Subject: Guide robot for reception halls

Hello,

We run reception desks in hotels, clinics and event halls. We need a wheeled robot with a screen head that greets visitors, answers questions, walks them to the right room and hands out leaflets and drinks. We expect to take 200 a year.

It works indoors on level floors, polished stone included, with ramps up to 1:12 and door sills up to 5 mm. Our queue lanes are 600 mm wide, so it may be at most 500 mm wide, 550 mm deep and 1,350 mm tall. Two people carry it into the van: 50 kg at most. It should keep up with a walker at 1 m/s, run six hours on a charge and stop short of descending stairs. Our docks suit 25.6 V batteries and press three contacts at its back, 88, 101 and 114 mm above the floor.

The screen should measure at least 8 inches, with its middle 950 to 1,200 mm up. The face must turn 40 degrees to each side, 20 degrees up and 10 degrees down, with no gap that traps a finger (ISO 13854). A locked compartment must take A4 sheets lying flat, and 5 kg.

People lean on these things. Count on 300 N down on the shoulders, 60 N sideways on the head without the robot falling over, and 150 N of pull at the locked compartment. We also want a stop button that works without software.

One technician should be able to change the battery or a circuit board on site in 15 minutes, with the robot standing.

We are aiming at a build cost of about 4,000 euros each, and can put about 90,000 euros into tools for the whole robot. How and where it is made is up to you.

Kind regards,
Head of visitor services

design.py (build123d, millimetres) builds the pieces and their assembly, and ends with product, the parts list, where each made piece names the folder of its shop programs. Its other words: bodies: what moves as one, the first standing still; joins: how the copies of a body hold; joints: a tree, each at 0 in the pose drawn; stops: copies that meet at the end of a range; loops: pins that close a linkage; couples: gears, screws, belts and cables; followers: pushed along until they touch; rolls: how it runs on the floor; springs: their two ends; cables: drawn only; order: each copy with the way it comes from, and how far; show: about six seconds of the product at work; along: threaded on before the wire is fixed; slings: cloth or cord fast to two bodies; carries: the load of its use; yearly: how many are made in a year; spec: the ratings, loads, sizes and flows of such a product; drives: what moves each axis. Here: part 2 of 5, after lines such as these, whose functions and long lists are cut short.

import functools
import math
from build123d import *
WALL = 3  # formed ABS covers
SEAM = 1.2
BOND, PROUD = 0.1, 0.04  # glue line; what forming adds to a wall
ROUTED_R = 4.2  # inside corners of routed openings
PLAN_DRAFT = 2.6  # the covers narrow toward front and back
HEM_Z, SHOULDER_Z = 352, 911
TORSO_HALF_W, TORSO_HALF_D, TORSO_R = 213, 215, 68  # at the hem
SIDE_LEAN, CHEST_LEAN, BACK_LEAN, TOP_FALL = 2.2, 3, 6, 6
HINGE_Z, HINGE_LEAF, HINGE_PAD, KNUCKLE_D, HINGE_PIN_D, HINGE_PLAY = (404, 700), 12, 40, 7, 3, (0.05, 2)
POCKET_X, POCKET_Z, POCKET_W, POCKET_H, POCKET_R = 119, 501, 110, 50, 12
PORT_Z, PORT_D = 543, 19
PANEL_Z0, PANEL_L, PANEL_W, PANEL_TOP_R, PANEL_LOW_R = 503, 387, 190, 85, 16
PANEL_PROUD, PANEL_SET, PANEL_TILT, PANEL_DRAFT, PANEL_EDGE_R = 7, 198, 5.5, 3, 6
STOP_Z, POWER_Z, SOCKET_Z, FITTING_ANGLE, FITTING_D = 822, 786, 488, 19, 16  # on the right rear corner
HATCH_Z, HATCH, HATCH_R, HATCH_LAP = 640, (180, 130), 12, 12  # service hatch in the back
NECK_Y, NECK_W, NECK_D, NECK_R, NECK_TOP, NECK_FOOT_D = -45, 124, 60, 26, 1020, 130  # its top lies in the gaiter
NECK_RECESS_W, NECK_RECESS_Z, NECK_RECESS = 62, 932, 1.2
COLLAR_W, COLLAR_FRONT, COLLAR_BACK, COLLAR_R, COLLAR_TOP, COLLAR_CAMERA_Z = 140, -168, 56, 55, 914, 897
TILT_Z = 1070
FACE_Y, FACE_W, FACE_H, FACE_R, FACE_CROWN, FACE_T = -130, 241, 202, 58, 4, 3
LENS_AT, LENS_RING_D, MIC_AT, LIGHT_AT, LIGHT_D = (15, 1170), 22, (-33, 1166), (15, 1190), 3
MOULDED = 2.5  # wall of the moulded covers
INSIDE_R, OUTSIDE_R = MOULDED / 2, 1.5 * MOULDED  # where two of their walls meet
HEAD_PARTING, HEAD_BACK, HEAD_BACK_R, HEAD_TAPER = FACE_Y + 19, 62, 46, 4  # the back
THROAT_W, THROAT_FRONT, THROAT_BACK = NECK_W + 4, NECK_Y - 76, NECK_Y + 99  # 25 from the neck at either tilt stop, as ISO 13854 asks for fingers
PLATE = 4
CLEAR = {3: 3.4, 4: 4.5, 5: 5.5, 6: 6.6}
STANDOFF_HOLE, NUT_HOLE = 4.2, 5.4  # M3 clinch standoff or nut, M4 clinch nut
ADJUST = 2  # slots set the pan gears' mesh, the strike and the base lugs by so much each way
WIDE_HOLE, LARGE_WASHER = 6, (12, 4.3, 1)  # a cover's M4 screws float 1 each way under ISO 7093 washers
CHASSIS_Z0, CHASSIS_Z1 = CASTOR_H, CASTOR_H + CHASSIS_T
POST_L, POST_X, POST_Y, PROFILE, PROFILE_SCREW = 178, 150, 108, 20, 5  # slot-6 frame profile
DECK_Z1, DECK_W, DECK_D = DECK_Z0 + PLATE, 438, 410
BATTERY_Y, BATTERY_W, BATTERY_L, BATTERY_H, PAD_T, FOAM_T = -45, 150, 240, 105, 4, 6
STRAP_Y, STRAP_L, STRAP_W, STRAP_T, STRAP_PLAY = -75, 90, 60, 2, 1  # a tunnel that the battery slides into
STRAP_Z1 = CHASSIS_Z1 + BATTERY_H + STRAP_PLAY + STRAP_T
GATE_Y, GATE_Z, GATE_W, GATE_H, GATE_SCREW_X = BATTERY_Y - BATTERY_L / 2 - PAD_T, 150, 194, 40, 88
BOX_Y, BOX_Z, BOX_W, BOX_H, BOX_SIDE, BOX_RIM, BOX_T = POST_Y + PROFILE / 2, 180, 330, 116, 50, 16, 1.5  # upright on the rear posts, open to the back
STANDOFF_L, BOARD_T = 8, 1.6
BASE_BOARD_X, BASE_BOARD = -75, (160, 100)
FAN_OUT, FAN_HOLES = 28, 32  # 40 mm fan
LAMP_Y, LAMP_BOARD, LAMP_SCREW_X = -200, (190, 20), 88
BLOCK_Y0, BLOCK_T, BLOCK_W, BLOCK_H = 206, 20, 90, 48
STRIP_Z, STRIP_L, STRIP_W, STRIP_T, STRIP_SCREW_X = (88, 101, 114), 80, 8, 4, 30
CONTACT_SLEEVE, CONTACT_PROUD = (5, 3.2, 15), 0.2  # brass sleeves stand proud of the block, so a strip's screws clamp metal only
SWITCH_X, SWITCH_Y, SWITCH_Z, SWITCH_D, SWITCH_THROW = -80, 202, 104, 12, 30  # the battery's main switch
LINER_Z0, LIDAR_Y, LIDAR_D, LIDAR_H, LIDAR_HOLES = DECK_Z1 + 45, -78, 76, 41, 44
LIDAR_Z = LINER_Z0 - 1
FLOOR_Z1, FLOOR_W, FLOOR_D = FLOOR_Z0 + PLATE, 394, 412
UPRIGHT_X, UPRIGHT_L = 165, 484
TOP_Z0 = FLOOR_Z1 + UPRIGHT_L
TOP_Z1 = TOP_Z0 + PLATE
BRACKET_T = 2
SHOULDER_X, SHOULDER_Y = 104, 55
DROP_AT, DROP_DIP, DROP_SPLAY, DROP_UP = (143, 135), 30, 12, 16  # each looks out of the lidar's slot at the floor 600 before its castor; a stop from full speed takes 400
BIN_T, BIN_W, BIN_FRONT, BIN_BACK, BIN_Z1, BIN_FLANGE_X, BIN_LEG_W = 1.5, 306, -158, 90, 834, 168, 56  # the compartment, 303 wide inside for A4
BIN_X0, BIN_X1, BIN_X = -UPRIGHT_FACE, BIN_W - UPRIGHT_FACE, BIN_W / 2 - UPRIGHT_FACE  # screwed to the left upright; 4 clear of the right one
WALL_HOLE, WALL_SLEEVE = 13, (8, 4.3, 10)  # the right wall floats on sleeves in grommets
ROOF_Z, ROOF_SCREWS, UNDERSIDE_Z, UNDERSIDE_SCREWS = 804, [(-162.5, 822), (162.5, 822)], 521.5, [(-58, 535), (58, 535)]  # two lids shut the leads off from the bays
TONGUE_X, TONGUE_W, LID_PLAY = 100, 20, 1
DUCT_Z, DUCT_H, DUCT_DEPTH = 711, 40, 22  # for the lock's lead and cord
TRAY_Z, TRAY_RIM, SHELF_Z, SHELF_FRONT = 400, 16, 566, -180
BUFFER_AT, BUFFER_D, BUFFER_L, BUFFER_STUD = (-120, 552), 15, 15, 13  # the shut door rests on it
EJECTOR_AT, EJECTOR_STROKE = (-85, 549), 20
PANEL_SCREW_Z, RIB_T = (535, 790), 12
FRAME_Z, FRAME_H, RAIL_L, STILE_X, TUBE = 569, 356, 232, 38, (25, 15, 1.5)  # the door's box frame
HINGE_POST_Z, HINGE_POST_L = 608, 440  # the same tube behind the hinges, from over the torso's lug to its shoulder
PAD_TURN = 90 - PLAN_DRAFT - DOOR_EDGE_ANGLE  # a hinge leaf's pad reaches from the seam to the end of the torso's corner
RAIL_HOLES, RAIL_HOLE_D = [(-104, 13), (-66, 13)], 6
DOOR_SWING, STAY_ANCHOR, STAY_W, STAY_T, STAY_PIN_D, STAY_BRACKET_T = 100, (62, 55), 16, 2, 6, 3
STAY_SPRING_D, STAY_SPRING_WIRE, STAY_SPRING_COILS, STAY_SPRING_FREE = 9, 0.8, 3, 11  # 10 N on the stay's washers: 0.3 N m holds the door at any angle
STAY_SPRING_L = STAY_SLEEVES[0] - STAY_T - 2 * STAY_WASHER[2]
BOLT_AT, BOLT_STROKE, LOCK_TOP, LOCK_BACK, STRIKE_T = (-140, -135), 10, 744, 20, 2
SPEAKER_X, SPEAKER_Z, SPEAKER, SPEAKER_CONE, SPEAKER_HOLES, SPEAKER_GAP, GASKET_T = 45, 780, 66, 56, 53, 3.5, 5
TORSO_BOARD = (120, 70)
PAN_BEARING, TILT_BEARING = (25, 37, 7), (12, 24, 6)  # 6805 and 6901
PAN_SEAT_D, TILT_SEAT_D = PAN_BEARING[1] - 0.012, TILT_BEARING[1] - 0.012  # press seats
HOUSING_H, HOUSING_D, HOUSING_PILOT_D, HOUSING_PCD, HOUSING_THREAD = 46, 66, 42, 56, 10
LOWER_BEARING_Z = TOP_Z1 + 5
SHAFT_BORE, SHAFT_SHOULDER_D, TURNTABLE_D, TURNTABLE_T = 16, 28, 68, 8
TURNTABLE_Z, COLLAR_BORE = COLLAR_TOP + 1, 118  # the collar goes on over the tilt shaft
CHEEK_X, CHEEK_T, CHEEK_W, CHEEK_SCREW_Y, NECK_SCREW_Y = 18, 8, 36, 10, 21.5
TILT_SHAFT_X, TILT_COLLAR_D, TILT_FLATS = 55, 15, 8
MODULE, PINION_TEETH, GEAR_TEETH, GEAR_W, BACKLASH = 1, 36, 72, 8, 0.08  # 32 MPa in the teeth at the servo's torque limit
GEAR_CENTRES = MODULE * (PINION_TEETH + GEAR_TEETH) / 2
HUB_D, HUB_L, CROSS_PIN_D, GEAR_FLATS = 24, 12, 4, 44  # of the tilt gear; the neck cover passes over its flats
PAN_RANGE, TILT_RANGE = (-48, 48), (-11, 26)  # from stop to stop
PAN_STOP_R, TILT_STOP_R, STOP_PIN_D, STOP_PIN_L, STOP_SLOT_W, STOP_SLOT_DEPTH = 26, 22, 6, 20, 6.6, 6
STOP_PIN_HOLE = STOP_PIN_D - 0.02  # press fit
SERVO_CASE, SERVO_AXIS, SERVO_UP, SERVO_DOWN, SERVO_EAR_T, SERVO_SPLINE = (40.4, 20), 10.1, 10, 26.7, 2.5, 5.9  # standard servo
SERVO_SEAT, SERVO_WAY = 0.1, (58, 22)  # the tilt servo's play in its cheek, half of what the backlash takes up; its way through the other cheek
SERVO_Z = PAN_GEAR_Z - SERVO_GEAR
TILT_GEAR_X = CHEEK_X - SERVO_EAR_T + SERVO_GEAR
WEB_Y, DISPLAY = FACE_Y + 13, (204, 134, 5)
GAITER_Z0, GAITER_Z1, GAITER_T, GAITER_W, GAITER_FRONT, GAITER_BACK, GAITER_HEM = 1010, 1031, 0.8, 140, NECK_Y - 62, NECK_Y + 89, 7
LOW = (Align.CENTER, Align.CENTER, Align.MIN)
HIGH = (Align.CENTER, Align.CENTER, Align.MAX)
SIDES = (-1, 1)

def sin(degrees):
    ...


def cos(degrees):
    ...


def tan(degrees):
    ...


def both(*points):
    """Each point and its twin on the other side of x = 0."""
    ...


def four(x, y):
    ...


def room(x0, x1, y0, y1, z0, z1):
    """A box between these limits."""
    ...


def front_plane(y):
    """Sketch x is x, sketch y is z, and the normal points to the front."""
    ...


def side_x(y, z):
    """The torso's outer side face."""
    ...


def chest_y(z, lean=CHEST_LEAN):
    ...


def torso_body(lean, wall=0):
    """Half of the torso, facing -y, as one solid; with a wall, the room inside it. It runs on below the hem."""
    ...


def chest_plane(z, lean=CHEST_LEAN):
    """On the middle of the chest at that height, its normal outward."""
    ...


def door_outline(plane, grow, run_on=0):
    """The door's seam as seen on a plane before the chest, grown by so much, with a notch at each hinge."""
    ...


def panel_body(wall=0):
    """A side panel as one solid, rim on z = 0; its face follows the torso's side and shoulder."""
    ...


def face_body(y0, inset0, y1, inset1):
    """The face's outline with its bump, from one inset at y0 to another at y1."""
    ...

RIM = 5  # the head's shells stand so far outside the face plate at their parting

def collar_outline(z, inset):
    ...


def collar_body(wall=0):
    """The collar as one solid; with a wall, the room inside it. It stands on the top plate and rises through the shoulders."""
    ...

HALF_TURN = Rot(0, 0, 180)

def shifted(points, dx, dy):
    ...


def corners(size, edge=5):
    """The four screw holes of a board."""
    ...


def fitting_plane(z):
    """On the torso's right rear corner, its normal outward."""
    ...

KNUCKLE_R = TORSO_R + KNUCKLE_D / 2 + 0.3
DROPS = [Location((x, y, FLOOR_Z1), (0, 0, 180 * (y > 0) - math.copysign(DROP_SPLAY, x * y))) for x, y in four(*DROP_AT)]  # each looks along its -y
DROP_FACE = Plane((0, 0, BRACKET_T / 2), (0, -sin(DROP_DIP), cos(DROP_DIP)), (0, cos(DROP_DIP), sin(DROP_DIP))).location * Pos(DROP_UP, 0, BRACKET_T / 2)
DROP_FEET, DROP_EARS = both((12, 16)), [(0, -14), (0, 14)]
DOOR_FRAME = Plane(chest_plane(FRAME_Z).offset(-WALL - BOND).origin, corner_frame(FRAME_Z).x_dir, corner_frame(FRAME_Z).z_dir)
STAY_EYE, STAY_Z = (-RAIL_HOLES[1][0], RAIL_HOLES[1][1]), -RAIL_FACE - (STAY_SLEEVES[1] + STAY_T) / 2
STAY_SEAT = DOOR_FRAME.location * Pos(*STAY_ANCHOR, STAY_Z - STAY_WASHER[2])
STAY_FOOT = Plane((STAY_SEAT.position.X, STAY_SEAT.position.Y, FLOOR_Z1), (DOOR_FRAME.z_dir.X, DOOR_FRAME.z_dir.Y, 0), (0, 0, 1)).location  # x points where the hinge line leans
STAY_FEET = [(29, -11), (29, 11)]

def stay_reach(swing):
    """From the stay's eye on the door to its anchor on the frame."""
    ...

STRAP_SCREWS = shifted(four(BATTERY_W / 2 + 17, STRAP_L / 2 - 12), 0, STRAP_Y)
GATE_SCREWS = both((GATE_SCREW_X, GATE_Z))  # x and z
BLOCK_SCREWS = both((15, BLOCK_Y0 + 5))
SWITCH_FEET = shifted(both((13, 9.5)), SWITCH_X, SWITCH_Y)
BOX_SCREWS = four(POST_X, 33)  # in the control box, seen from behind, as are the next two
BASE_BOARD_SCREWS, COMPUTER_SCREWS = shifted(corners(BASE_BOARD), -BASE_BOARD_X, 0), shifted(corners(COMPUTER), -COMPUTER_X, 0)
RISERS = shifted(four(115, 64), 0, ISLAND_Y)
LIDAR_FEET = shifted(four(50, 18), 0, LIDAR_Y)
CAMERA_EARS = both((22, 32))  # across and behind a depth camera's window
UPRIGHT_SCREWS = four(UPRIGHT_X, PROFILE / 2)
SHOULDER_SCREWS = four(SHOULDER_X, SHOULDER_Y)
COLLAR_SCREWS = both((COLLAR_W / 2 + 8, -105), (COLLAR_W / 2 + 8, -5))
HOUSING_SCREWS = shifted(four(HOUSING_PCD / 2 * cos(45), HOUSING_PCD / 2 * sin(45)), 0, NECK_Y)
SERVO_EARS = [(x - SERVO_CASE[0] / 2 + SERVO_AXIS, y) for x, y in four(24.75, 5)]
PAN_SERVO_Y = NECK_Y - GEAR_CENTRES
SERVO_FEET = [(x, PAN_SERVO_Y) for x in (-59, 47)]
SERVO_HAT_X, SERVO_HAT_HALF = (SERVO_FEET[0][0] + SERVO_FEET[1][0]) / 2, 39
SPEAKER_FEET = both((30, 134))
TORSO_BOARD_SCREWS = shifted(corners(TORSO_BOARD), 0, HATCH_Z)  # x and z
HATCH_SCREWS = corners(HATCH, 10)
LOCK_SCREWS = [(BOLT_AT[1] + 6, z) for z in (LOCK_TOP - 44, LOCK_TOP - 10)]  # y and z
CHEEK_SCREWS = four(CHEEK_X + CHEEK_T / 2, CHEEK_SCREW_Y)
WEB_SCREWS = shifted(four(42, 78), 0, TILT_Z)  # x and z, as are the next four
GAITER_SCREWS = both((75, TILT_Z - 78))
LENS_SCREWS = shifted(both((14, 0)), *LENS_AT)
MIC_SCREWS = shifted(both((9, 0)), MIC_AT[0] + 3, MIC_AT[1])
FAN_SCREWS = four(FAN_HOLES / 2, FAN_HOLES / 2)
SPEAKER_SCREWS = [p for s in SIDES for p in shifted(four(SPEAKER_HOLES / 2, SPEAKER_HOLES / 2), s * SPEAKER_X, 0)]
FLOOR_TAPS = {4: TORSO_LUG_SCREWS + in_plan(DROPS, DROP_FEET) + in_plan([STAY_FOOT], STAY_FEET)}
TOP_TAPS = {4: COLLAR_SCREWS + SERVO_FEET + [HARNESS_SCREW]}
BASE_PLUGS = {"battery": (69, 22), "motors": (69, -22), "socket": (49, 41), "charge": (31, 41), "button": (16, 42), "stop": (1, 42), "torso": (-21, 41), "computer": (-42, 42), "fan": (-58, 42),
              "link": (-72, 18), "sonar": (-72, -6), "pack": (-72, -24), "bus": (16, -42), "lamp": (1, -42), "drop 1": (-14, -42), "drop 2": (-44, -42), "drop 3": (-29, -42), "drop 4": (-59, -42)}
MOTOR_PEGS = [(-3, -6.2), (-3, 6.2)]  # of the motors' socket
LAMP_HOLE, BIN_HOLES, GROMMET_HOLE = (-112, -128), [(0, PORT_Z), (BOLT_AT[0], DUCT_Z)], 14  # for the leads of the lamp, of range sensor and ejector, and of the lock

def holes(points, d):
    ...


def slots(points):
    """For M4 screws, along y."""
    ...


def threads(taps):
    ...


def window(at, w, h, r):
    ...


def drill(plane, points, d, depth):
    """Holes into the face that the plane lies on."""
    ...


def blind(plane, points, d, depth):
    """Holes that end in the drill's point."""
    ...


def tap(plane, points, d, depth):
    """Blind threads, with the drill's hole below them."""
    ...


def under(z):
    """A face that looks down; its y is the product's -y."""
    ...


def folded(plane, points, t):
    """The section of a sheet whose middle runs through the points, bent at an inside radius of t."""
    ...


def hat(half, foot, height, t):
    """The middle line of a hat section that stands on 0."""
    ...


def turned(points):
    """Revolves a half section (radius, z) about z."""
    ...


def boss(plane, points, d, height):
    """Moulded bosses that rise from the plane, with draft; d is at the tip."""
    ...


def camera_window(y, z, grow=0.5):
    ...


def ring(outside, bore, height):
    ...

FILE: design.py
def make_battery_strap():
    """A tunnel over the battery, with a stop behind it and an ear for the gate at each side."""
    t, half, height = STRAP_T, BATTERY_W / 2 + STRAP_PLAY, STRAP_Z1 - CHASSIS_Z1
    front, back, ear_z = GATE_Y - STRAP_Y + t / 2, BATTERY_Y - STRAP_Y + BATTERY_L / 2 + t / 2, GATE_Z - CHASSIS_Z1
    with BuildPart() as strap:
        extrude(folded(Plane.XZ, hat(half, 25, height, t), t), amount=STRAP_L / 2, both=True)
        extrude(folded(Plane.YZ, [(0, height - t / 2), (back, height - t / 2), (back, height - 45)], t), amount=STRAP_W / 2, both=True)
        for s in SIDES:
            extrude(folded(Plane.XY.offset(ear_z), [(s * (half + t / 2), 0), (s * (half + t / 2), front), (s * GATE_W / 2, front)], t), amount=GATE_H / 2, both=True)
        drill(Plane.XY.offset(t), shifted(STRAP_SCREWS, 0, -STRAP_Y), CLEAR[4], t)
        drill(front_plane(GATE_Y - STRAP_Y), shifted(GATE_SCREWS, 0, -CHASSIS_Z1), NUT_HOLE, t)
    return strap.part


def make_battery_gate():
    """Its pad presses the battery against the strap's stop."""
    with BuildPart() as gate:
        with BuildSketch():
            RectangleRounded(GATE_W, GATE_H, 4)
            holes(both((GATE_SCREW_X, 0)), CLEAR[5])
        extrude(amount=STRAP_T)
    return gate.part


def make_battery_pad():
    """Foam, before the gate squeezes it by a third."""
    with BuildPart() as pad:
        with BuildSketch():
            RectangleRounded(BATTERY_W - 20, GATE_H - 4, 6)
        extrude(amount=FOAM_T)
    return pad.part


FAN_WALL = Plane((-BOX_W / 2, 0, FAN_OUT), (0, 1, 0), (-1, 0, 0))


def make_control_box():
    """Seen from behind: its back lies on z = 0, y is up."""
    t = BOX_T
    with BuildPart() as box:
        for plane, across, along, wall in ((Plane.XZ, BOX_W, BOX_H, BOX_SIDE), (Plane.YZ, BOX_H, BOX_W, BOX_RIM)):
            x = (across - t) / 2
            extrude(folded(plane, [(-x, wall), (-x, t / 2), (x, t / 2), (x, wall)], t), amount=along / 2 - 2 * t - 1, both=True)
        drill(Plane.XY.offset(t), BOX_SCREWS, CLEAR[4], t)
        drill(Plane.XY.offset(t), BASE_BOARD_SCREWS + COMPUTER_SCREWS, STANDOFF_HOLE, t)
        drill(FAN_WALL, [(0, 0)], 36, t)
        drill(FAN_WALL, FAN_SCREWS, CLEAR[3], t)
        with BuildSketch(Plane.YZ.offset(BOX_W / 2)):  # air outlet
            with Locations((0, FAN_OUT)), GridLocations(14, 0, 7, 1):
                SlotOverall(28, 5, rotation=90)
        extrude(amount=-t, mode=Mode.SUBTRACT)
    return box.part


def make_switch_bracket():
    """Its face lies on y = 0, with the foot behind it."""
    t, height = BRACKET_T, SWITCH_Z - CHASSIS_Z1
    with BuildPart() as bracket:
        extrude(folded(Plane.YZ, [(15, t / 2), (-t / 2, t / 2), (-t / 2, height + 13)], t), amount=20, both=True)
        drill(Plane.XY.offset(t), shifted(SWITCH_FEET, -SWITCH_X, -SWITCH_Y), CLEAR[4], t)
        drill(back_plane(0), [(0, height)], SWITCH_D + 0.3, t)
    return bracket.part


def make_lidar_bracket():
    t, height = BRACKET_T, LIDAR_Z - DECK_Z1
    with BuildPart() as bracket:
        extrude(folded(Plane.XZ, hat(34, 24, height, t), t), amount=32, both=True)
        drill(Plane.XY.offset(t), shifted(LIDAR_FEET, 0, -LIDAR_Y), CLEAR[4], t)
        drill(Plane.XY.offset(height), four(LIDAR_HOLES / 2, LIDAR_HOLES / 2), CLEAR[3], t)
        drill(Plane.XY.offset(height), [(0, 0)], 20, t)
    return bracket.part


GROOVE, BLOCK_STEP, BLOCK_THREAD, BLOCK_BORE = BLOCK_T - CONTACT_SLEEVE[2] + CONTACT_PROUD, (10, 4), 12, CONTACT_SLEEVE[0] + 0.2


def make_contact_block():
    """Its face with the three grooves looks along +z; y is up."""
    with BuildPart() as block:
        with Locations((0, BLOCK_H / 2)):
            Box(BLOCK_W, BLOCK_H, BLOCK_T, align=LOW)
        add(room(-BLOCK_W, BLOCK_W, 0, BLOCK_STEP[1], BLOCK_STEP[0], BLOCK_T), mode=Mode.SUBTRACT)
        with Locations(*[(0, z - CHASSIS_Z1, BLOCK_T) for z in STRIP_Z]):
            Box(2 * BLOCK_W, STRIP_W + 0.4, GROOVE, align=HIGH, mode=Mode.SUBTRACT)
        drill(Plane.XY.offset(BLOCK_T), both(*[(STRIP_SCREW_X, z - CHASSIS_Z1) for z in STRIP_Z]), BLOCK_BORE, BLOCK_T)
        tap(Plane.XZ, shifted(BLOCK_SCREWS, 0, -BLOCK_Y0), 4, BLOCK_THREAD)
    return block.part


def make_charging_strip():
    with BuildPart() as strip:
        with BuildSketch():
            RectangleRounded(STRIP_L, STRIP_W, 2)
            holes(both((STRIP_SCREW_X, 0)), 3)
        extrude(amount=STRIP_T)
    return strip.part


def bare_board(size, screws, pegs=()):
    with BuildPart() as board:
        with BuildSketch():
            RectangleRounded(*size, 3)
            holes(screws, 3.2)
            if pegs:
                holes(pegs, 3)
        extrude(amount=BOARD_T)
    return board.part


def make_base_board():
    return bare_board(BASE_BOARD, corners(BASE_BOARD), shifted(MOTOR_PEGS, *BASE_PLUGS["motors"]))


def make_torso_board():
    return bare_board(TORSO_BOARD, corners(TORSO_BOARD))


def make_lamp_board():
    return bare_board(LAMP_BOARD, both((LAMP_SCREW_X, 0)))


# ---------------------------------------------------------------- torso frame, all
def make_floor_plate():
    with BuildPart() as plate:
        with BuildSketch():
            RectangleRounded(FLOOR_W, FLOOR_D, 62)
            holes(RISERS, CLEAR[6])
            holes(UPRIGHT_SCREWS, CLEAR[PROFILE_SCREW])
            window((0, 128), 150, 44, 12)  # harnesses
            with Locations(*[Pos(0, 0, -FLOOR_Z1) * place * Pos(0, -37) for place in DROPS]):  # the drop sensors' view
                SlotOverall(36, 16, rotation=90, mode=Mode.SUBTRACT)
            window((DOOR_FRAME.from_local_coords((*STAY_EYE, STAY_Z)).X + 1, -FLOOR_D / 2), 20, 38, 8)  # the way to the screw of the door's stay
            threads(FLOOR_TAPS)
        extrude(amount=PLATE)
    return plate.part


def make_drop_bracket():
    t, web = BRACKET_T, DROP_UP + 10
    with BuildPart() as bracket:
        extrude(folded(Plane.YZ, [(24, t / 2), (0, t / 2), (-web * sin(DROP_DIP), t / 2 + web * cos(DROP_DIP))], t), amount=20, both=True)
        drill(Plane.XY.offset(t), DROP_FEET, CLEAR[4], t)
        drill(Plane(DROP_FACE), DROP_EARS, CLEAR[3], t)
        drill(Plane(DROP_FACE), [(0, 0)], 10.5, t)
    return bracket.part


def make_top_plate():
    with BuildPart() as plate:
        with BuildSketch() as plan:
            with Locations((0, -8)):
                RectangleRounded(316, 314, 45)
            RectangleRounded(2 * UPRIGHT_X + PROFILE, 2 * PROFILE + 4, 3)
            holes(UPRIGHT_SCREWS, CLEAR[PROFILE_SCREW])
            holes(SHOULDER_SCREWS, WIDE_HOLE)
            holes(HOUSING_SCREWS + SPEAKER_FEET, CLEAR[4])
            window((SERVO_HAT_X, PAN_SERVO_Y - 1), 2 * SERVO_HAT_HALF + 10, 42, 3)  # the pan drive goes in and out from below
            holes([(0, NECK_Y)], HOUSING_PILOT_D + 0.3)
            window((0, 106), 80, 24, 10)  # cable way
            threads(TOP_TAPS)
        extrude(amount=PLATE)
    return plate.part


def make_shoulder_bracket():
    """Bonded under the shoulder; drawn for the front shell, its screw at the origin."""
    t, web = BRACKET_T, -14
    pad = lambda y: (y, SHOULDER_Z - TOP_Z1 - WALL - (BOND + t / 2) / cos(TOP_FALL) - (SHOULDER_Y - y) * tan(TOP_FALL))
    with BuildPart() as bracket:
        extrude(folded(Plane.YZ, [(9, t / 2), (web, t / 2), pad(web), pad(web - 32)], t), amount=14, both=True)
        drill(Plane.XY.offset(t), [(0, 0)], NUT_HOLE, t)
    return bracket.part


def make_compartment():
    """It stands on the floor plate with the leg under its back wall and with its floor's apron."""
    t, front, back = BIN_T, BIN_FRONT + BIN_T / 2, BIN_BACK - BIN_T / 2
    left, right = BIN_X0 + t / 2, BIN_X1 - t / 2
    with BuildPart() as walls:
        extrude(folded(Plane.XY.offset(TRAY_Z - t), [(-BIN_FLANGE_X, front), (left, front), (left, back), (right, back), (right, front), (BIN_FLANGE_X, front)], t), amount=BIN_Z1 - TRAY_Z + t, dir=(0, 0, 1))
        add(room(BIN_X - BIN_LEG_W / 2, BIN_X + BIN_LEG_W / 2, BIN_BACK - t, BIN_BACK, FLOOR_Z1, TRAY_Z))
        drill(Plane.YZ.offset(BIN_X0 + t), [(0, z) for z in PANEL_SCREW_Z], WIDE_HOLE, t)
        drill(Plane.YZ.offset(BIN_X1), [(0, z) for z in PANEL_SCREW_Z], WALL_HOLE, t)
        drill(Plane.YZ.offset(BIN_X0 + t), LOCK_SCREWS, CLEAR[4], t)
        drill(back_plane(BIN_BACK), TORSO_BOARD_SCREWS, STANDOFF_HOLE, t)
        drill(front_plane(BIN_FRONT), ROOF_SCREWS, STANDOFF_HOLE, t)
        with BuildSketch(front_plane(BIN_BACK)):  # cable ways, and slots for the lids' tongues
            with Locations((0, ROOF_Z + 4)):
                RectangleRounded(120, 64, 10, align=(Align.CENTER, Align.MIN))
            with Locations(*BIN_HOLES):
                Circle(GROMMET_HOLE / 2)
            with Locations(*both(*[(TONGUE_X, z + t / 2) for z in (UNDERSIDE_Z, ROOF_Z)])):
                Rectangle(TONGUE_W + 2 * LID_PLAY, t + 0.5)
        extrude(amount=t, mode=Mode.SUBTRACT)
    return walls.part


LID_X0, LID_X1 = BIN_X0 + BIN_T + LID_PLAY, BIN_X1 - BIN_T - LID_PLAY


def bay_lid(z, lip_y, lip_z):
    """A sheet between the compartment's walls: two tongues enter the back wall, and a wider lip stands up before lip_y."""
    t, back, tongue = BIN_T, BIN_BACK - BIN_T - LID_PLAY / 2, 8
    extrude(folded(Plane.YZ, [(lip_y - t / 2, lip_z), (lip_y - t / 2, z + t / 2), (back + tongue + t, z + t / 2)], t), amount=BIN_FLANGE_X, both=True)
    with BuildSketch(Plane.XY.offset(z - t)) as waste:
        Rectangle(2 * BIN_W, 2 * (t - lip_y))
        with Locations(((LID_X0 + LID_X1) / 2, (lip_y - t + back) / 2)):
            Rectangle(LID_X1 - LID_X0, back - lip_y + t, mode=Mode.SUBTRACT)
        with Locations(*both((TONGUE_X, back))):
            RectangleRounded(TONGUE_W, 2 * tongue, 4, mode=Mode.SUBTRACT)
    extrude(waste.sketch, amount=5 * t, mode=Mode.SUBTRACT)


def make_compartment_roof():
    """The head's leads and the pan drive lie above it."""
    with BuildPart() as roof:
        bay_lid(ROOF_Z, BIN_FRONT, BIN_Z1)
        drill(front_plane(BIN_FRONT - BIN_T), ROOF_SCREWS, CLEAR[4], BIN_T)
    return roof.part


def make_shelf_underside():
    """The range sensor, the ejector and their leads lie between it and the shelf."""
    with BuildPart() as lid:
        bay_lid(UNDERSIDE_Z, SHELF_FRONT, UNDERSIDE_SCREWS[0][1] + 6)
        with BuildSketch(front_plane(SHELF_FRONT + 2 * BIN_T)):  # of the lip, a tab stays at each screw
            with Locations((0, UNDERSIDE_Z)):
                Rectangle(2 * BIN_W, 50)
            with Locations(*UNDERSIDE_SCREWS):
                Rectangle(TONGUE_W, 50, mode=Mode.SUBTRACT)
        extrude(amount=4 * BIN_T, mode=Mode.SUBTRACT)
        drill(front_plane(SHELF_FRONT - BIN_T), UNDERSIDE_SCREWS, CLEAR[4], BIN_T)
    return lid.part


def make_lock_duct():
    """On the left wall, from the lock to the back wall."""
    t, start = BIN_T, BOLT_AT[1] + LOCK_BACK + LID_PLAY
    with BuildPart() as duct:
        extrude(folded(Plane((BIN_X0 + t, start, DUCT_Z), (0, 0, 1), (0, 1, 0)), hat(DUCT_H / 2, 14, DUCT_DEPTH + t, t), t), amount=BIN_BACK - 2 * t - start, dir=(0, 1, 0))
    return duct.part


def make_compartment_floor():
    """A tray with its rim turned up; its apron hides the stay and the drop sensors."""
    t, x, y, z = BIN_T, BIN_W / 2 - 1.5 * BIN_T, BIN_BACK - 1.5 * BIN_T, TRAY_Z - BIN_T / 2
    with BuildPart() as tray:
        extrude(folded(Plane.YZ.offset(BIN_X), [(SHELF_FRONT + t / 2, FLOOR_Z1), (SHELF_FRONT + t / 2, z), (y, z), (y, z + TRAY_RIM)], t), amount=x - 1.5 * t - 1, both=True)
        extrude(folded(front_plane(y - 1.5 * t - 1), shifted([(-x, z + TRAY_RIM), (-x, z), (x, z), (x, z + TRAY_RIM)], BIN_X, 0), t), amount=y - BIN_FRONT - 8, dir=(0, -1, 0))
        with BuildSketch(front_plane(SHELF_FRONT)):  # the stay's way out
            with Locations((86, FLOOR_Z1)):
                RectangleRounded(64, 66, 5)
        extrude(amount=-t, mode=Mode.SUBTRACT)
    return tray.part


RANGE_D = 18  # M18 sensor barrel


def make_shelf():
    t, x, z = BIN_T, BIN_W / 2 - 1.5 * BIN_T, SHELF_Z - BIN_T / 2
    with BuildPart() as shelf:
        extrude(folded(Plane.YZ.offset(BIN_X), [(SHELF_FRONT + t / 2, PORT_Z - 18), (SHELF_FRONT + t / 2, z), (BIN_BACK - t - 0.2, z)], t), amount=x - 1.5 * t - 1, both=True)
        extrude(folded(front_plane(BIN_BACK - 8), shifted([(-x, z - 18), (-x, z), (x, z), (x, z - 18)], BIN_X, 0), t), amount=BIN_BACK - BIN_FRONT - 14, dir=(0, -1, 0))
        drill(front_plane(SHELF_FRONT), [(0, PORT_Z)], RANGE_D + 0.4, t)
        drill(front_plane(SHELF_FRONT), [BUFFER_AT], CLEAR[4], t)
        drill(front_plane(SHELF_FRONT), [EJECTOR_AT], FITTING_D + 0.4, t)
        drill(front_plane(SHELF_FRONT), UNDERSIDE_SCREWS, STANDOFF_HOLE, t)
    return shelf.part


SPEAKER_PLANE = Plane(HALF_TURN * chest_plane(SPEAKER_Z, BACK_LEAN).offset(-WALL - SPEAKER_GAP).location)  # the bracket's rear face


def make_speaker_bracket():
    t = BRACKET_T
    web = lambda z: (-chest_y(z, BACK_LEAN) - (WALL + SPEAKER_GAP + t / 2) / cos(BACK_LEAN), z)
    with BuildPart() as bracket:
        extrude(folded(Plane.YZ, [(SPEAKER_FEET[0][1] - 9, TOP_Z0 - t / 2), web(TOP_Z0 - t / 2), web(SPEAKER_Z - SPEAKER / 2 - 4)], t), amount=SPEAKER_X + SPEAKER / 2 + 4, both=True)
        drill(Plane.XY.offset(TOP_Z0), SPEAKER_FEET, NUT_HOLE, t)
        drill(SPEAKER_PLANE, both((SPEAKER_X, 0)), SPEAKER_CONE, t)
        drill(SPEAKER_PLANE, SPEAKER_SCREWS, NUT_HOLE, t)
    return bracket.part


def make_speaker_gasket():
    """Foam that seals a cone to its grille, before the shell squeezes it."""
    return ring(SPEAKER, SPEAKER_CONE, GASKET_T)


# ---------------------------------------------------------------- torso covers
def torso_skin(lean):
    add(torso_body(lean))
    add(torso_body(lean, WALL), mode=Mode.SUBTRACT)
    add(room(-300, 300, -300, -SEAM / 2, HEM_Z, SHOULDER_Z), mode=Mode.INTERSECT)


def side_view(side):
    """Square to the opposite wall of a torso shell, on which it lies while this side's notch is cut."""
    out = Vector(side, tan(PLAN_DRAFT), -tan(SIDE_LEAN))
    return Plane((side * PANEL_SET, 0, PANEL_Z0), Vector(0, 0, 1) - out * out.Z / out.dot(out), out).offset(-60)


def panel_notch(side):
    """The opening for a side panel; its x runs up."""
    length = PANEL_L * cos(PANEL_TILT + SIDE_LEAN)
    with BuildSketch(side_view(side)) as notch:
        with Locations((length / 2 + 1.2, side * -0.8)):
            Rectangle(length + 2 * SEAM, PANEL_W + 2 * SEAM)
        fillet(notch.vertices().group_by(Axis.X)[0], PANEL_LOW_R)
        fillet(notch.vertices().group_by(Axis.X)[-1], PANEL_TOP_R)
    return notch.sketch


def collar_notch(turn=Location()):
    return turn * collar_outline(COLLAR_TOP - 50, -0.5)


def torso_notches(turn=Location()):
    for s in SIDES:
        extrude(panel_notch(s), amount=100, mode=Mode.SUBTRACT)
    extrude(collar_notch(turn), amount=60, dir=(0, 0, 1), mode=Mode.SUBTRACT)


def door_opening():
    return door_outline(front_plane(-TORSO_HALF_D), SEAM / 2, 20)


def make_torso_front():
    with BuildPart() as shell:
        torso_skin(CHEST_LEAN)
        torso_notches()
        extrude(door_opening(), amount=80, both=True, mode=Mode.SUBTRACT)
    return shell.part


GRILLE_D, GRILLE_PITCH = 4, 6  # a third of each cone is open
GRILLE = [(s * SPEAKER_X + GRILLE_PITCH * ring * cos(60 * k / max(ring, 1)), SPEAKER_Z + GRILLE_PITCH * ring * sin(60 * k / max(ring, 1))) for s in SIDES for ring in range(5) for k in range(max(6 * ring, 1))]
FITTINGS = [Plane(HALF_TURN * fitting_plane(z).location) for z in (STOP_Z, POWER_Z, SOCKET_Z)]  # in the rear shell as drawn


def hatch_opening():
    with BuildSketch(front_plane(-TORSO_HALF_D)) as opening:
        with Locations((0, HATCH_Z)):
            RectangleRounded(*HATCH, HATCH_R)
    return opening.sketch


def make_torso_rear():
    """Drawn facing -y."""
    with BuildPart() as shell:
        torso_skin(BACK_LEAN)
        torso_notches(HALF_TURN)
        extrude(hatch_opening(), amount=-60, mode=Mode.SUBTRACT)
        drill(front_plane(chest_y(SPEAKER_Z, BACK_LEAN) - 10), GRILLE, GRILLE_D, 20)
        for plane in FITTINGS:
            drill(plane.offset(1), [(0, 0)], FITTING_D + 0.2, WALL + 4)
    return shell.part


def make_hatch_cover():
    """Over the torso board and the lock's release ring."""
    with BuildPart() as cover:
        with BuildSketch():
            RectangleRounded(HATCH[0] - 2 * SEAM, HATCH[1] - 2 * SEAM, HATCH_R - SEAM)
            holes(HATCH_SCREWS, CLEAR[4])
        extrude(amount=WALL)
    return cover.part

def make_hatch_frame():
    """Bonded inside the rear shell."""
    with BuildSketch() as way_in:
        Rectangle(*[side - 2 * HATCH_LAP for side in HATCH])
        chamfer(way_in.vertices(), 14)
        fillet(way_in.vertices(), 5)
    with BuildPart() as frame:
        with BuildSketch():
            RectangleRounded(*[side + 2 * HATCH_LAP for side in HATCH], HATCH_R)
            add(way_in.sketch, mode=Mode.SUBTRACT)
            holes(HATCH_SCREWS, NUT_HOLE)
        extrude(amount=BRACKET_T)
    return frame.part


CHEST = chest_plane(HEM_Z)


def up_the_chest(z):
    return (z - HEM_Z) / cos(CHEST_LEAN)


def pocket_outlines():
    with BuildSketch() as pockets:
        with Locations(*both((POCKET_X, up_the_chest(POCKET_Z)))):
            Rectangle(POCKET_W, POCKET_H)
        fillet(pockets.vertices().group_by(Axis.Y)[0], POCKET_R)
        fillet(pockets.vertices().group_by(Axis.Y)[-1], ROUTED_R)
    return pockets.sketch


def door_plan():
    return CHEST.to_local_coords(door_outline(CHEST, -SEAM / 2))


def make_door():
    """Its face lies on z = 0, with the middle of its hem at the origin."""
    with BuildPart() as door:
        add(CHEST.to_local_coords(torso_body(CHEST_LEAN)))
        add(CHEST.to_local_coords(torso_body(CHEST_LEAN, WALL)), mode=Mode.SUBTRACT)
        extrude(door_plan(), amount=60, both=True, mode=Mode.INTERSECT)
        extrude(pocket_outlines(), amount=40, both=True, mode=Mode.SUBTRACT)
        drill(Plane.XY, [(0, up_the_chest(PORT_Z))], PORT_D - 3, WALL)
    return door.part


PANE_T, PANE_FLAT, PANE_TURN, PANE_H = 2, 76, 44, POCKET_H + 18
PANE_R = TORSO_R - WALL - BOND - PANE_T / 2


def make_pocket_window():
    """About the axis of the torso's corner, whose inside it follows."""
    with BuildPart() as pane:
        with BuildSketch():
            with BuildLine():
                Line((-PANE_FLAT, -PANE_R), (0, -PANE_R))
                CenterArc((0, 0), PANE_R, -90, PANE_TURN)
            trace(line_width=PANE_T)
        extrude(amount=PANE_H / 2, both=True)
    return pane.part


def bezel_section():
    r, bore = (PORT_D - 3) / 2 - 0.05, 6
    return [(bore, -WALL - 1), (r - 0.4, -WALL - 1), (r, -WALL - 0.6), (r, 0), (PORT_D / 2, 0), (PORT_D / 2, 0.5), (PORT_D / 2 - 0.7, 1.2), (bore + 0.5, 1.2), (bore, 0.7)]


def make_port_bezel():
    with BuildPart() as bezel:
        turned(bezel_section())
    return bezel.part


def pad_outline(from_seam=6):
    """A hinge leaf's pad on the cover's inside, about the pin."""
    outer = TORSO_R - WALL - BOND
    at = lambda r, a: (r * cos(a) - KNUCKLE_R, r * sin(a))
    with BuildSketch() as outline:
        with BuildLine():
            start = lambda r: at(r, math.degrees(math.asin(from_seam / r)))
            ThreePointArc(start(outer), at(outer, PAD_TURN / 2), at(outer, PAD_TURN))
            Line(at(outer, PAD_TURN), at(outer - 4, PAD_TURN))
            ThreePointArc(at(outer - 4, PAD_TURN), at(outer - 4, PAD_TURN / 2), start(outer - 4))
            Line(start(outer - 4), start(outer))
        make_face()
    return outline.sketch


def leaf_outline():
    """The pad with its neck through the seam and its knuckle."""
    root = TORSO_R - WALL - BOND - 2 - KNUCKLE_R
    with BuildSketch() as outline:
        add(pad_outline(0.4))
        Polygon((0, 0.4), (0, KNUCKLE_D / 2), (root, KNUCKLE_D / 2), (root, 0.4), align=None)
        Circle(KNUCKLE_D / 2)
        fillet([v for v in outline.vertices() if abs(v.Y - KNUCKLE_D / 2) < 0.01 and v.X < -1 or abs(v.Y - 0.4) < 0.01 and v.X > -KNUCKLE_D], 1.6)
    return outline.sketch


def make_hinge_leaf():
    """The pad runs on past the notch, for 1300 mm2 of glue."""
    with BuildPart() as leaf:
        extrude(leaf_outline(), amount=HINGE_LEAF, dir=(0, 0, 1))
        extrude(pad_outline(), amount=HINGE_PAD - HINGE_LEAF, dir=(0, 0, -1))
        Hole(HINGE_PIN_D / 2)
    return leaf.part


def box_tube(plane, length):
    with BuildSketch(plane) as section:
        Rectangle(*TUBE[:2])
        Rectangle(TUBE[0] - 2 * TUBE[2], TUBE[1] - 2 * TUBE[2], mode=Mode.SUBTRACT)
    extrude(section.sketch, amount=length / 2, both=True)


def make_door_rail():
    """Rails and stiles are welded to a frame that keeps the door from twisting."""
    with BuildPart() as rail:
        box_tube(Plane.YZ, RAIL_L)
        drill(Plane.XY.offset(TUBE[1] / 2), shifted(RAIL_HOLES, 0, -TUBE[0] / 2), RAIL_HOLE_D, TUBE[2])
    return rail.part


STILE_L, VENT_D = FRAME_H - TUBE[1], 3


def make_door_stile():
    with BuildPart() as stile:
        box_tube(Plane.XY, STILE_L)
        drill(back_plane(TUBE[1] / 2), [(0, 0)], VENT_D, TUBE[2])
    return stile.part


def make_hinge_post():
    """Bonded to the front shell's side and to the ends of its two hinge leaves; it carries the door."""
    with BuildPart() as post:
        box_tube(Plane.XY, HINGE_POST_L)
    return post.part


def make_strike():
    """On the upper rail."""
    (x0, y), (x1, _), (bolt_x, bolt_y, _) = *RAIL_HOLES, DOOR_FRAME.to_local_coords(Vector(*BOLT_AT, LOCK_TOP + BOLT_STROKE / 2))
    with BuildPart() as strike:
        with BuildSketch() as plan:
            Polygon((x1 + 8, y - 8), (x1 + 8, y + 8), (bolt_x + 10, bolt_y + 11), (bolt_x - 10, bolt_y + 11), (bolt_x - 10, y + 12), (x0 - 8, y - 8), align=None)
            fillet(plan.vertices(), 3)
            slots(RAIL_HOLES)
            window((bolt_x, bolt_y), 12, 10.8, 0.5)
        extrude(amount=STRIKE_T)
    return strike.part


def make_door_stay():
    """A link from its eye on the door."""
    slot_w = STAY_PIN_D + 0.3
    near, far = stay_reach(0).length - 2 * ADJUST, stay_reach(DOOR_SWING).length - (slot_w - STAY_PIN_D) / 2
    with BuildPart() as link:
        with BuildSketch():
            with Locations((far / 2, 0)):
                SlotCenterToCenter(far, STAY_W)
            with Locations(((near + far) / 2, 0)):
                SlotCenterToCenter(far - near, slot_w, mode=Mode.SUBTRACT)
            holes([(0, 0)], slot_w)
        extrude(amount=STAY_T)
    return link.part


def make_stay_bracket():
    """Its top is square to the hinge line."""
    t, web, seat = STAY_BRACKET_T, 14, Plane(STAY_FOOT.inverse() * STAY_SEAT)
    top = lambda x: (x, seat.origin.Z - (t / 2 + x * seat.z_dir.X) / seat.z_dir.Z)
    with BuildPart() as bracket:
        extrude(folded(Plane.XZ, [top(-10), top(web), (web, t / 2), (web + 24, t / 2)], t), amount=20, both=True)
        drill(seat, [(0, 0)], 4, t)
        drill(Plane.XY.offset(t), STAY_FEET, CLEAR[4], t)
    return bracket.part


def make_stay_spring():
    return ring(STAY_SPRING_D, STAY_SPRING_D - 2 * STAY_SPRING_WIRE, STAY_SPRING_L)


def make_side_panel():
    with BuildPart() as panel:
        add(panel_body())
        add(panel_body(WALL), mode=Mode.SUBTRACT)
        split(bisect_by=Plane.XY)
    return panel.part


INSERT_HOLE = (5, 11)  # for a heat-set insert M4 x 8


def make_panel_rib():
    """Bonded inside a side panel and screwed to the upright; x is outward, y is up."""
    z0, z1 = PANEL_SCREW_Z[0] - 15, PANEL_SCREW_Z[1] + 20
    depth = lambda z: side_x(0, z) + PANEL_PROUD - WALL - BOND - UPRIGHT_X - PROFILE / 2
    with BuildPart() as rib:
        with BuildSketch() as side:
            Polygon((0, z0), (depth(z0), z0), (depth(z1), z1), (0, z1), align=None)
            fillet(side.vertices(), 3)
        extrude(amount=RIB_T)
        blind(Plane((0, 0, RIB_T / 2), (0, 1, 0), (-1, 0, 0)), [(z, 0) for z in PANEL_SCREW_Z], *INSERT_HOLE)
    return rib.part


# ---------------------------------------------------------------- neck
PILOT = 2.3  # for a 2.9 screw in ABS


def collar_outside():
    """The collar with its feet, before it is hollowed."""
    with BuildPart() as solid:
        add(collar_body())
        for x, y in COLLAR_SCREWS:
            with BuildSketch(Plane.XY.offset(TOP_Z1)):
                with Locations((x - math.copysign(5, x), y)):
                    SlotCenterToCenter(10, 14)
            extrude(amount=MOULDED, taper=2)
    return solid.part


def collar_window():
    """The slide that forms the depth camera's window."""
    with BuildPart() as slide:
        loft([camera_window(COLLAR_FRONT + 12, COLLAR_CAMERA_Z, 0.3), camera_window(COLLAR_FRONT - 60, COLLAR_CAMERA_Z, 1.6)], ruled=True)
    return slide.part


def collar_cable_way():
    """A notch in the collar's foot, at the back."""
    with BuildPart() as notch:
        with BuildSketch(front_plane(COLLAR_BACK + 10)):
            with Locations((0, TOP_Z1)):
                Trapezoid(*CABLE_WAY, 86, align=(Align.CENTER, Align.MIN))
        extrude(amount=30)
    return notch.part


CAMERA_H, CABLE_WAY = 17, (64, 38)


def make_collar():
    ears, top = shifted(CAMERA_EARS, 0, COLLAR_FRONT), COLLAR_CAMERA_Z + CAMERA_H / 2
    with BuildPart() as collar:
        add(collar_outside())
        add(collar_body(MOULDED), mode=Mode.SUBTRACT)
        boss(under(COLLAR_TOP - 1), [(x, -y) for x, y in ears], 6, COLLAR_TOP - 1 - top)
        drill(under(top), [(x, -y) for x, y in ears], PILOT, 6.8)
        drill(Plane.XY.offset(COLLAR_TOP), [(0, NECK_Y)], COLLAR_BORE, MOULDED)
        drill(Plane.XY.offset(TOP_Z1 + MOULDED), COLLAR_SCREWS, CLEAR[4], MOULDED)
        add(collar_window(), mode=Mode.SUBTRACT)
        add(collar_cable_way(), mode=Mode.SUBTRACT)
    return collar.part


def housing_section():
    """Outside and bore, each from the bottom up; z = 0 is on the top plate."""
    seat, low, high = PAN_SEAT_D / 2, LOWER_BEARING_Z + PAN_BEARING[2] - TOP_Z1, HOUSING_H - PAN_BEARING[2]
    pilot, body = HOUSING_PILOT_D / 2, HOUSING_D / 2
    outside = [(pilot - 0.5, -3), (pilot, -2.5), (pilot, 0), (body, 0), (body, HOUSING_H - 0.5), (body - 0.5, HOUSING_H)]
    bore = [(seat + 0.5, -3), (seat, -2.5), (seat, low), (seat - 1.5, low), (seat - 1.5, high), (seat, high), (seat, HOUSING_H - 0.5), (seat + 0.5, HOUSING_H)]
    return outside, bore


def stop_slot(r, middle, span):
    """The arc in which a stop pin swings through the span about that angle."""
    spare = math.degrees((STOP_SLOT_W - STOP_PIN_D) / 2 / r)
    with BuildSketch() as slot:
        SlotArc(Edge.make_circle(r, Plane.XY, middle + span[0] + spare, middle + span[1] - spare), STOP_SLOT_W)
    return slot.sketch


def make_neck_housing():
    outside, bore = housing_section()
    with BuildPart() as housing:
        turned(outside + bore[::-1])
        tap(under(0), shifted(HOUSING_SCREWS, 0, -NECK_Y), 4, HOUSING_THREAD)
        extrude(Pos(0, 0, HOUSING_H) * stop_slot(PAN_STOP_R, 90, PAN_RANGE), amount=STOP_SLOT_DEPTH, dir=(0, 0, -1), mode=Mode.SUBTRACT)
    return housing.part


CLIP_GROOVE = (23.9, 1.3)  # DIN 471, 25 x 1.2
CABLE_EDGE = 1.5  # chamfers at the ends of the shaft's bore
NECK_SCREWS = [(0, s * NECK_SCREW_Y) for s in SIDES]


def shaft_section():
    """The neck shaft's outside from the bottom up; z = 0 is on the top plate."""
    seat, shoulder, table = PAN_BEARING[0] / 2, SHAFT_SHOULDER_D / 2, TURNTABLE_D / 2
    top = TURNTABLE_Z - TOP_Z1
    return [(seat - 0.5, 0), (seat, 0.5), (seat, HOUSING_H), (shoulder - 0.3, HOUSING_H), (shoulder, HOUSING_H + 0.3), (shoulder, top - TURNTABLE_T),
            (table - 0.5, top - TURNTABLE_T), (table, top - TURNTABLE_T + 0.5), (table, top - 0.5), (table - 0.5, top)]


def make_neck_shaft():
    top, clip, bore = TURNTABLE_Z - TOP_Z1, LOWER_BEARING_Z - TOP_Z1, SHAFT_BORE / 2
    with BuildPart() as shaft:
        turned([(bore, CABLE_EDGE), (bore + CABLE_EDGE, 0), *shaft_section(), (bore + CABLE_EDGE, top), (bore, top - CABLE_EDGE)])
        with BuildSketch(Plane.XY.offset(clip)):
            Circle(PAN_BEARING[0])
            Circle(CLIP_GROOVE[0] / 2, mode=Mode.SUBTRACT)
        extrude(amount=-CLIP_GROOVE[1], mode=Mode.SUBTRACT)
        drill(Plane.XY.offset(top), CHEEK_SCREWS, CLEAR[4], TURNTABLE_T)
        drill(Plane.XY.offset(top), NECK_SCREWS, 3, TURNTABLE_T)
    return shaft.part


def gear_outline(teeth, turn=0):
    """Involute teeth of 20 degrees; unturned, one stands on +x."""
    pitch = MODULE * teeth / 2
    base, root, tip = pitch * cos(20), pitch - 1.25 * MODULE, pitch + MODULE
    involute = lambda r: math.degrees(math.sqrt((r / base) ** 2 - 1) - math.acos(base / r))
    half = lambda r: math.degrees((math.pi * MODULE / 2 - BACKLASH) / (2 * pitch)) + involute(pitch) - involute(max(r, base))
    at = lambda r, a: (r * cos(a), r * sin(a))
    with BuildSketch() as outline:
        with BuildLine():
            for a in (turn + 360 * k / teeth for k in range(teeth)):
                for s in SIDES:
                    ThreePointArc(*[at(r, a + s * half(r)) for r in (root, pitch, tip)])
                ThreePointArc(at(tip, a - half(tip)), at(tip, a), at(tip, a + half(tip)))
                Line(at(root, a + half(root)), at(root, a + 360 / teeth - half(root)))
        make_face()
    return outline.sketch


GEAR_PLAY = 0.02  # of a gear's bore on its shaft


def gear_wheel(bore):
    """Its middle lies on z = 0."""
    extrude(gear_outline(GEAR_TEETH), amount=GEAR_W / 2, both=True)
    Hole((bore + GEAR_PLAY) / 2)


def lead_in(plane, bore):
    with Locations(plane):
        Cone((bore + GEAR_PLAY) / 2, (bore + GEAR_PLAY) / 2 + 0.5, 0.5, align=HIGH, mode=Mode.SUBTRACT)


def make_pan_gear():
    """The cheeks' screws clamp it under the neck shaft's flange."""
    with BuildPart() as gear:
        gear_wheel(SHAFT_SHOULDER_D)
        lead_in(Plane.XY.offset(GEAR_W / 2), SHAFT_SHOULDER_D)
        drill(Plane.XY.offset(GEAR_W / 2), CHEEK_SCREWS, CLEAR[4], GEAR_W)
        drill(Plane.XY.offset(GEAR_W / 2), [(0, PAN_STOP_R)], STOP_PIN_HOLE, GEAR_W)
    return gear.part


CROSS_PIN_Z = (GEAR_W + HUB_L) / 2


def cross_hole(z):
    drill(front_plane(-HUB_D), [(0, z)], CROSS_PIN_D, 2 * HUB_D)


def make_tilt_gear():
    """Pinned to the tilt shaft."""
    with BuildPart() as gear:
        rod(HUB_D, 0, GEAR_W / 2 + HUB_L)
        gear_wheel(TILT_BEARING[0])
        Box(2 * GEAR_CENTRES, GEAR_FLATS, 2 * (GEAR_W + HUB_L), mode=Mode.INTERSECT)
        lead_in(under(-GEAR_W / 2), TILT_BEARING[0])
        cross_hole(CROSS_PIN_Z)
        extrude(stop_slot(TILT_STOP_R, 180, TILT_RANGE), amount=GEAR_W / 2, both=True, mode=Mode.SUBTRACT)
    return gear.part


SERVO_MIDDLE = SERVO_AXIS - SERVO_CASE[0] / 2  # of the case, from the output


def make_servo_bracket():
    """It hangs in the top plate's window."""
    t, height = BRACKET_T, SERVO_Z - TOP_Z0 + BRACKET_T
    with BuildPart() as bracket:
        with BuildSketch(Plane.XY.offset(height)) as seat:
            with Locations((SERVO_MIDDLE, 0)):
                RectangleRounded(SERVO_CASE[0] + 1.2, SERVO_CASE[1] + 1.2, 2.2)
            with Locations(*SERVO_EARS):
                Circle(CLEAR[3] / 2)
        with BuildSketch() as feet:
            with Locations(*shifted(SERVO_FEET, 0, -PAN_SERVO_Y)):
                SlotCenterToCenter(2 * ADJUST, CLEAR[4], rotation=90)
        extrude(folded(Plane.XZ, shifted(hat(SERVO_HAT_HALF, 21, height, t), SERVO_HAT_X, 0), t), amount=16, both=True)
        extrude(seat.sketch, amount=-t, mode=Mode.SUBTRACT)
        extrude(feet.sketch, amount=t, mode=Mode.SUBTRACT)
    return bracket.part


CHEEK_L, CHEEK_THREAD, CHEEK_LIP_D = TILT_Z - TURNTABLE_Z, 11, 21


def cheek_outline(driven):
    """A cheek about the tilt axis, x up: the driven one's window locates the servo, the other's lets it through."""
    with BuildSketch() as outline:
        with Locations((-CHEEK_L / 2, 0)):
            Rectangle(CHEEK_L, CHEEK_W)
        Circle(CHEEK_W / 2)
        with Locations((SERVO_MIDDLE - GEAR_CENTRES, 0)):
            if driven:
                length, width = (size + 2 * SERVO_SEAT for size in SERVO_CASE)
                Rectangle(length, width, mode=Mode.SUBTRACT)
                holes(four(length / 2 - 1.2, width / 2 - 1.2), 4.6)  # room for the case's corners
            else:
                RectangleRounded(*SERVO_WAY, 2.2, mode=Mode.SUBTRACT)
    return outline.sketch


def cheek(driven):
    extrude(cheek_outline(driven), amount=-CHEEK_T)
    CounterBoreHole(CHEEK_LIP_D / 2, TILT_SEAT_D / 2, TILT_BEARING[2])
    Cone(TILT_SEAT_D / 2, TILT_SEAT_D / 2 + 0.4, 0.4, align=HIGH, mode=Mode.SUBTRACT)
    tap(Plane((-CHEEK_L, 0, -CHEEK_T / 2), (0, 1, 0), (-1, 0, 0)), both((CHEEK_SCREW_Y, 0)), 4, CHEEK_THREAD)


def make_neck_cheek():
    with BuildPart() as plate:
        cheek(True)
        drill(Plane.XY, shifted(SERVO_EARS, -GEAR_CENTRES, 0), 3, CHEEK_T)
        drill(Plane.XY, [(-TILT_STOP_R, 0)], STOP_PIN_HOLE, CHEEK_T)
    return plate.part


def make_idler_cheek():
    with BuildPart() as plate:
        cheek(False)
    return plate.part


TILT_SHAFT_END, TILT_THREAD = TILT_SHAFT_X + BRACKET_T - 0.2, 11


def tilt_section():
    r, collar = TILT_BEARING[0] / 2, TILT_COLLAR_D / 2
    half = [(collar, CHEEK_X - 0.05), (r, CHEEK_X - 0.05), (r, TILT_SHAFT_END - 0.3), (r - 0.3, TILT_SHAFT_END)]
    return [(a, -z) for a, z in half[::-1]] + half


def make_tilt_shaft():
    with BuildPart() as shaft:
        turned([(0, -TILT_SHAFT_END), *tilt_section(), (0, TILT_SHAFT_END)])
        for end in (under(-TILT_SHAFT_END), Plane.XY.offset(TILT_SHAFT_END)):
            tap(end, [(0, 0)], 4, TILT_THREAD)
            with Locations(*[end.location * Pos(s * (TILT_FLATS / 2 + 2), 0) for s in SIDES]):
                Box(4, TILT_COLLAR_D, TILT_SHAFT_END - TILT_SHAFT_X, align=HIGH, mode=Mode.SUBTRACT)
        cross_hole(TILT_GEAR_X + CROSS_PIN_Z)
    return shaft.part


NECK_LEAN = 0.6


def neck_section(inset, z=0, front=0):
    """The neck cover's plan; with front, it is set back so far behind the recess."""
    with BuildSketch(Plane.XY.offset(z)) as plan:
        RectangleRounded(NECK_W - 2 * inset, NECK_D - 2 * inset, NECK_R - inset)
        if front:
            with Locations((0, inset - NECK_D / 2)):
                Trapezoid(NECK_RECESS_W + 8, front, 45, align=(Align.CENTER, Align.MIN), mode=Mode.SUBTRACT)
    return plan.sketch


def make_neck_cover():
    """It stands on the neck shaft's flange; its foot laps over the collar."""
    height, ledge = NECK_TOP - TURNTABLE_Z, NECK_RECESS_Z - TURNTABLE_Z
    slope = height * tan(NECK_LEAN)
    with BuildPart() as cover:
        extrude(neck_section(0), amount=height, taper=NECK_LEAN)
        with BuildSketch(Plane.XY.offset(ledge)):  # the recess in its front
            with Locations((0, ledge * tan(NECK_LEAN) + NECK_RECESS - NECK_D / 2)):
                RectangleRounded(NECK_RECESS_W, 8, 1, align=(Align.CENTER, Align.MAX))
        extrude(amount=height, taper=-NECK_LEAN, mode=Mode.SUBTRACT)
        Cone(NECK_FOOT_D / 2, NECK_FOOT_D / 2 - 0.05, MOULDED, align=LOW)
        fillet(cover.faces().filter_by_position(Axis.Z, MOULDED - 0.1, MOULDED + 0.1)[0].inner_wires()[0].edges(), INSIDE_R)
        loft([neck_section(1.8 + 2 * slope, MOULDED, NECK_RECESS), neck_section(1.8 + slope, MOULDED + height, NECK_RECESS)], ruled=True, mode=Mode.SUBTRACT)
        with BuildSketch():
            add(neck_section(2 + 2 * slope, 0, NECK_RECESS))
            with Locations(*[(x, y + math.copysign(5, y)) for x, y in NECK_SCREWS]):
                SlotCenterToCenter(10, 8, rotation=90, mode=Mode.SUBTRACT)
        extrude(amount=MOULDED, mode=Mode.SUBTRACT)
        drill(Plane.XY.offset(MOULDED), NECK_SCREWS, CLEAR[3], MOULDED)
    return cover.part


def gaiter_outline(grow, r):
    with BuildSketch(Plane.XY.offset(GAITER_Z0)) as plan:
        with Locations((0, (GAITER_FRONT + GAITER_BACK) / 2)):
            RectangleRounded(GAITER_W + 2 * grow, GAITER_BACK - GAITER_FRONT + 2 * grow, r)
    return plan.sketch


def gaiter_neck(grow):
    return Pos(0, NECK_Y) * neck_section((GAITER_Z0 - TURNTABLE_Z) * tan(NECK_LEAN) - BOND - grow, GAITER_Z0)


def gaiter_fold(wall=0):
    """What lies under the gaiter's top face; with a wall, under its lower face."""
    hem = GAITER_Z0 + GAITER_T - wall
    with BuildPart() as fold:
        extrude(gaiter_outline(GAITER_T - wall, NECK_R + GAITER_T - wall), amount=GAITER_Z1 - GAITER_Z0 - wall, dir=(0, 0, 1))
        add(room(-GAITER_W, GAITER_W, GAITER_FRONT - 30, GAITER_BACK + 30, GAITER_Z0 - 15, hem))
        fillet([e for e in fold.edges() if abs(e.center().Z - hem) < 0.01 and e.length < GAITER_W], 1.2 + wall)
        extrude(Pos(0, 0, -8) * gaiter_neck(wall), amount=40, dir=(0, 0, 1), mode=Mode.SUBTRACT)
        fillet(fold.edges().group_by(Axis.Z)[-1], 4 - wall)
    return fold.part


def make_neck_gaiter():
    """Stretch cloth that shuts the head's throat."""
    with BuildPart() as gaiter:
        add(gaiter_fold())
        add(gaiter_fold(GAITER_T), mode=Mode.SUBTRACT)
        extrude(gaiter_outline(GAITER_HEM, 0.5), amount=30, dir=(0, 0, 1), mode=Mode.INTERSECT)
    return gaiter.part


def make_gaiter_frame():
    """It carries the gaiter's hem and fills the head's section round it."""
    t, (x, z) = BRACKET_T, GAITER_SCREWS[1]
    front, back, level = WEB_Y + 2 * t + 1, GAITER_BACK + GAITER_HEM + 2, GAITER_Z0 - BOND - t / 2
    with BuildPart() as frame:
        extrude(folded(Plane.YZ, [(WEB_Y + t / 2, z - 7), (WEB_Y + t / 2, level), (back + 1, level)], t), amount=FACE_W / 2, both=True)
        with BuildSketch(Plane.XY.offset(z)) as plan:
            Polygon((115, front), (103, back), (-103, back), (-115, front), align=None)
            fillet(plan.vertices().group_by(Axis.Y)[-1], 40)
            fillet(plan.vertices().group_by(Axis.Y)[0], 3)
            with Locations(*both((x, front))):  # the two tabs
                Rectangle(24, 16)
        extrude(amount=30, both=True, mode=Mode.INTERSECT)
        extrude(gaiter_outline(0, NECK_R), amount=2 * t, dir=(0, 0, -1), mode=Mode.SUBTRACT)
        drill(front_plane(WEB_Y), GAITER_SCREWS, CLEAR[3], t)
    return frame.part


# ---------------------------------------------------------------- head
LAND_Y = FACE_Y + FACE_T + BOND  # the face plate is bonded to this land
LENS_BOARD_Y, MIC_BOARD_Y = FACE_Y + 17, FACE_Y + 13.5


def back_plane(y):
    """A face that looks back; its x is the product's -x."""
    return Plane((0, y, 0), (-1, 0, 0), (0, 1, 0))


def from_behind(points):
    return [(-x, z) for x, z in points]


def head_front_outside():
    with BuildPart() as solid:
        add(face_body(FACE_Y, -MOULDED, HEAD_PARTING, -RIM))
        add(face_body(FACE_Y - 1, -0.35, LAND_Y, -0.2), mode=Mode.SUBTRACT)
    return solid.part


def throat(y0, y1, r):
    """The neck's way through the whole tilt, from a shell's open rim at y0 to its end at y1."""
    w = THROAT_W / 2
    wide = w + abs(y1 - y0) * tan(1)
    with BuildSketch(Plane.XY.offset(TILT_Z - 112)) as way:
        Polygon((wide, y0), (w, y1), (-w, y1), (-wide, y0), align=None)
        fillet([v for v in way.vertices() if abs(v.Y - y1) < 0.01], r)
    return way.sketch


def make_head_front():
    floor = LAND_Y + MOULDED
    with BuildPart() as hollow:
        add(face_body(floor, -0.5, HEAD_PARTING, MOULDED - RIM))
        fillet(hollow.edges().group_by(Axis.Y)[0], INSIDE_R)
    with BuildPart() as shell:
        add(head_front_outside())
        add(hollow.part, mode=Mode.SUBTRACT)
        with BuildSketch(front_plane(LAND_Y)):
            with Locations((0, TILT_Z)):
                RectangleRounded(DISPLAY[0] + 1, DISPLAY[1] + 1, 1.5)
            with Locations(LENS_AT):
                Circle(9)
            with Locations(MIC_AT):
                Circle(3)
            with Locations(LIGHT_AT):
                Circle(LIGHT_D / 2 + 0.5)
        extrude(amount=-MOULDED, mode=Mode.SUBTRACT)
        extrude(throat(HEAD_PARTING + 5, THROAT_FRONT, 8), amount=15, dir=(0, 0, 1), mode=Mode.SUBTRACT)
        for points, y in ((WEB_SCREWS + GAITER_SCREWS, WEB_Y), (LENS_SCREWS, LENS_BOARD_Y), (MIC_SCREWS, MIC_BOARD_Y)):
            boss(back_plane(floor), from_behind(points), 6, y - floor)
            drill(back_plane(y), from_behind(points), PILOT, y - floor + 1)
    return shell.part
